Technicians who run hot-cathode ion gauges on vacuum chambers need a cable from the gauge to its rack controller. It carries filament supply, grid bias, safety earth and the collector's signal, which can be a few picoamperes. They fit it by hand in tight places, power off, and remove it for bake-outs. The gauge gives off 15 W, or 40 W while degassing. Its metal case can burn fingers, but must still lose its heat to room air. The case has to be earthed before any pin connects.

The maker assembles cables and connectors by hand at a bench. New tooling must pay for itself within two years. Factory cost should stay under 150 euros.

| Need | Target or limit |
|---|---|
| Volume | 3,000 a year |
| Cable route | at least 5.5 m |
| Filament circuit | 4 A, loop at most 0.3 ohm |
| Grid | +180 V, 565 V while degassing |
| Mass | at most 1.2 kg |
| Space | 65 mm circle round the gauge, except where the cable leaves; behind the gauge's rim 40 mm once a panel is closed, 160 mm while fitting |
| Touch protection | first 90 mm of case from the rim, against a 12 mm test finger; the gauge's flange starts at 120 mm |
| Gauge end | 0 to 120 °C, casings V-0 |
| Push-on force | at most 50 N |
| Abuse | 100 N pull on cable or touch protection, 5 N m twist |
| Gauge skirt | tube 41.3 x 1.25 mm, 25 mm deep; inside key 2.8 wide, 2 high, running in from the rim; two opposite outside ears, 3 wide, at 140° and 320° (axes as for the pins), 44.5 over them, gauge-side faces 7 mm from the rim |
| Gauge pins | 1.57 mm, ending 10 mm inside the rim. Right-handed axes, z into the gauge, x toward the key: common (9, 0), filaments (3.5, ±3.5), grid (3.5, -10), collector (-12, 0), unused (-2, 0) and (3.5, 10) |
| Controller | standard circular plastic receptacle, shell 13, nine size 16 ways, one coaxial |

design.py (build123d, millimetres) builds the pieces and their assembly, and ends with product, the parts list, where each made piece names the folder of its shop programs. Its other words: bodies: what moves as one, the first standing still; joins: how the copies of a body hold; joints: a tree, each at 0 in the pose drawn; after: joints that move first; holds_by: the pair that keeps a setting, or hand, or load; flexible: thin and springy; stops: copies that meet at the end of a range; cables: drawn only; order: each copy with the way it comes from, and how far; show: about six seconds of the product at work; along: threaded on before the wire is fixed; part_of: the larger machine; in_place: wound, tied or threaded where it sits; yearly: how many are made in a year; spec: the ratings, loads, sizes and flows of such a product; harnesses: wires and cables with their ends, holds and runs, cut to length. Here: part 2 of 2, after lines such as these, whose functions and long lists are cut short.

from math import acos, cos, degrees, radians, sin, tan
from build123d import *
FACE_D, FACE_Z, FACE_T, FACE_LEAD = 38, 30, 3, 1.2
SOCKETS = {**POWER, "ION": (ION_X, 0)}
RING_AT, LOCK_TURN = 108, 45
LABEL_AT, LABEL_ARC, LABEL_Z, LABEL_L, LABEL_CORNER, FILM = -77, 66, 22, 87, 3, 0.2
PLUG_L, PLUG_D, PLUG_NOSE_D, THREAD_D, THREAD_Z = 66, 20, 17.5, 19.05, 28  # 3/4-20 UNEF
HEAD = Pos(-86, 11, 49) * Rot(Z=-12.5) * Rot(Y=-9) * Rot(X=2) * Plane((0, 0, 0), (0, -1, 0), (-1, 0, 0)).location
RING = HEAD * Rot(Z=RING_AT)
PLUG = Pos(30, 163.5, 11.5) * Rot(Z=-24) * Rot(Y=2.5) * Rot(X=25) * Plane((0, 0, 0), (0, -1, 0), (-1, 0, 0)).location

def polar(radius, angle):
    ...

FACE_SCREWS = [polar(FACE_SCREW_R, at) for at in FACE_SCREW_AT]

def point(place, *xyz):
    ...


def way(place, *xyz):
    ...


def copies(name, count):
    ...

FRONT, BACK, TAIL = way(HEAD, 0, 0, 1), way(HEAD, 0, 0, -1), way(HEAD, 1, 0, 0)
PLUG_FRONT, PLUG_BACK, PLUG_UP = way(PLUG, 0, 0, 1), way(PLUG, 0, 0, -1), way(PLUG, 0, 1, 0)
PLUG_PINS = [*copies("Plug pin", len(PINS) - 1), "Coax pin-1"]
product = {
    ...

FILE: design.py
    "order": [
        # The contacts are soldered and washed on the bench, with plate and spacer slid back along the leads
        {"put": ["Backing plate-1"]},
        {"put": ["Collector spacer-1"], "from": FRONT, "travel": 15},
        *[step for k, net in enumerate(SOCKETS, 1) for step in (
            {"group": net, "steps": [{"put": [f"Socket-{k}"]}, {"put": [f"Socket hood-{k}"], "from": FRONT, "travel": 20}]},
            {"put": [f"@{net}"], "from": FRONT, "travel": 15})],
        {"put": ["Plug body-1", "Coupling ring-1"], "from": PLUG_FRONT, "travel": 30},
        {"put": PLUG_PINS, "from": PLUG_BACK, "travel": 40},  # they go in with their wires on
        {"put": ["Bushing-1"], "from": TAIL, "travel": 25},
        {"group": "screen", "steps": [{"put": ["Collector screen-1"]}, {"put": ["Collector liner-1"], "from": FRONT, "travel": 25}]},
        {"put": ["@screen"], "from": FRONT, "travel": 35},
        {"group": "shell", "steps": [
            {"put": ["Insulator-1"]},
            {"put": ["Earth spring-1"], "from": TAIL, "travel": 15},
            {"put": ["Lock ring-1"], "from": BACK, "travel": 35},
            {"put": ["Housing-1"], "from": BACK, "travel": 20}]},
        {"put": ["@shell"], "from": FRONT, "travel": 55},
        {"put": copies("Insulator screw", len(FACE_SCREWS)), "from": BACK, "travel": 40},
        {"put": ["Gasket-1"], "from": FRONT, "travel": 30},  # pushed home with a tube, inside the bayonet lugs
        {"put": ["Saddle-1"], "from": BACK, "travel": 20},
        {"put": copies("Saddle screw", 2), "from": BACK, "travel": 25},
        {"put": ["Cover-1"], "from": BACK, "travel": 20},
        {"put": copies("Cover screw", 2), "from": TAIL, "travel": 25},
        {"put": ["Clamp shell-1"], "from": PLUG_BACK, "travel": 12},  # slid onto the cable first, and now screwed on
        {"put": ["Clamp insert-1"], "from": PLUG_UP, "travel": 20},
        {"put": copies("Clamp screw", 2), "from": PLUG_UP, "travel": 25},
        {"put": ["Guard-1"], "from": FRONT, "travel": 30},
        {"put": ["Warning label-1"], "from": way(RING, *polar(1, LABEL_AT), 0), "travel": 20},
        {"put": ["Flag label-1"], "in_place": "wound"},  # folded round the jacket and stuck
        {"put": ["Front beaded tie-1", "Rear beaded tie-1", "Flat tie-1"], "in_place": "tied"},
    ],
    "show": [{"move": {"lock": LOCK_TURN}, "seconds": 1.5}, {"move": {"coupling": 360}, "seconds": 2},
             {"move": {"coupling": 0}, "seconds": 1.5}, {"move": {"lock": 0}, "seconds": 1}],
    "part_of": "ion gauge and its controller",
    "spec": {"mates": [["Insulator-1", "ion gauge base, 7 pins", point(HEAD, 0, 0, FACE_Z), FRONT],
                       ["Plug body-1", "circular plastic connector 13-9", point(PLUG, 0, 0, PLUG_L), PLUG_FRONT]],
             "loads": [{"on": "Saddle-1", "newtons": 100, "way": TAIL}, {"on": "Guard-1", "newtons": 100, "way": FRONT},
                       {"joint": "lock", "newton_metres": 5}],  # the last is a hand's full twist against the stop
             "range_c": [0, 120], "volts": 565,  # the head's temperature, and the grid while degassing
             "grams": 1000},  # with the cable, four fifths of it
}
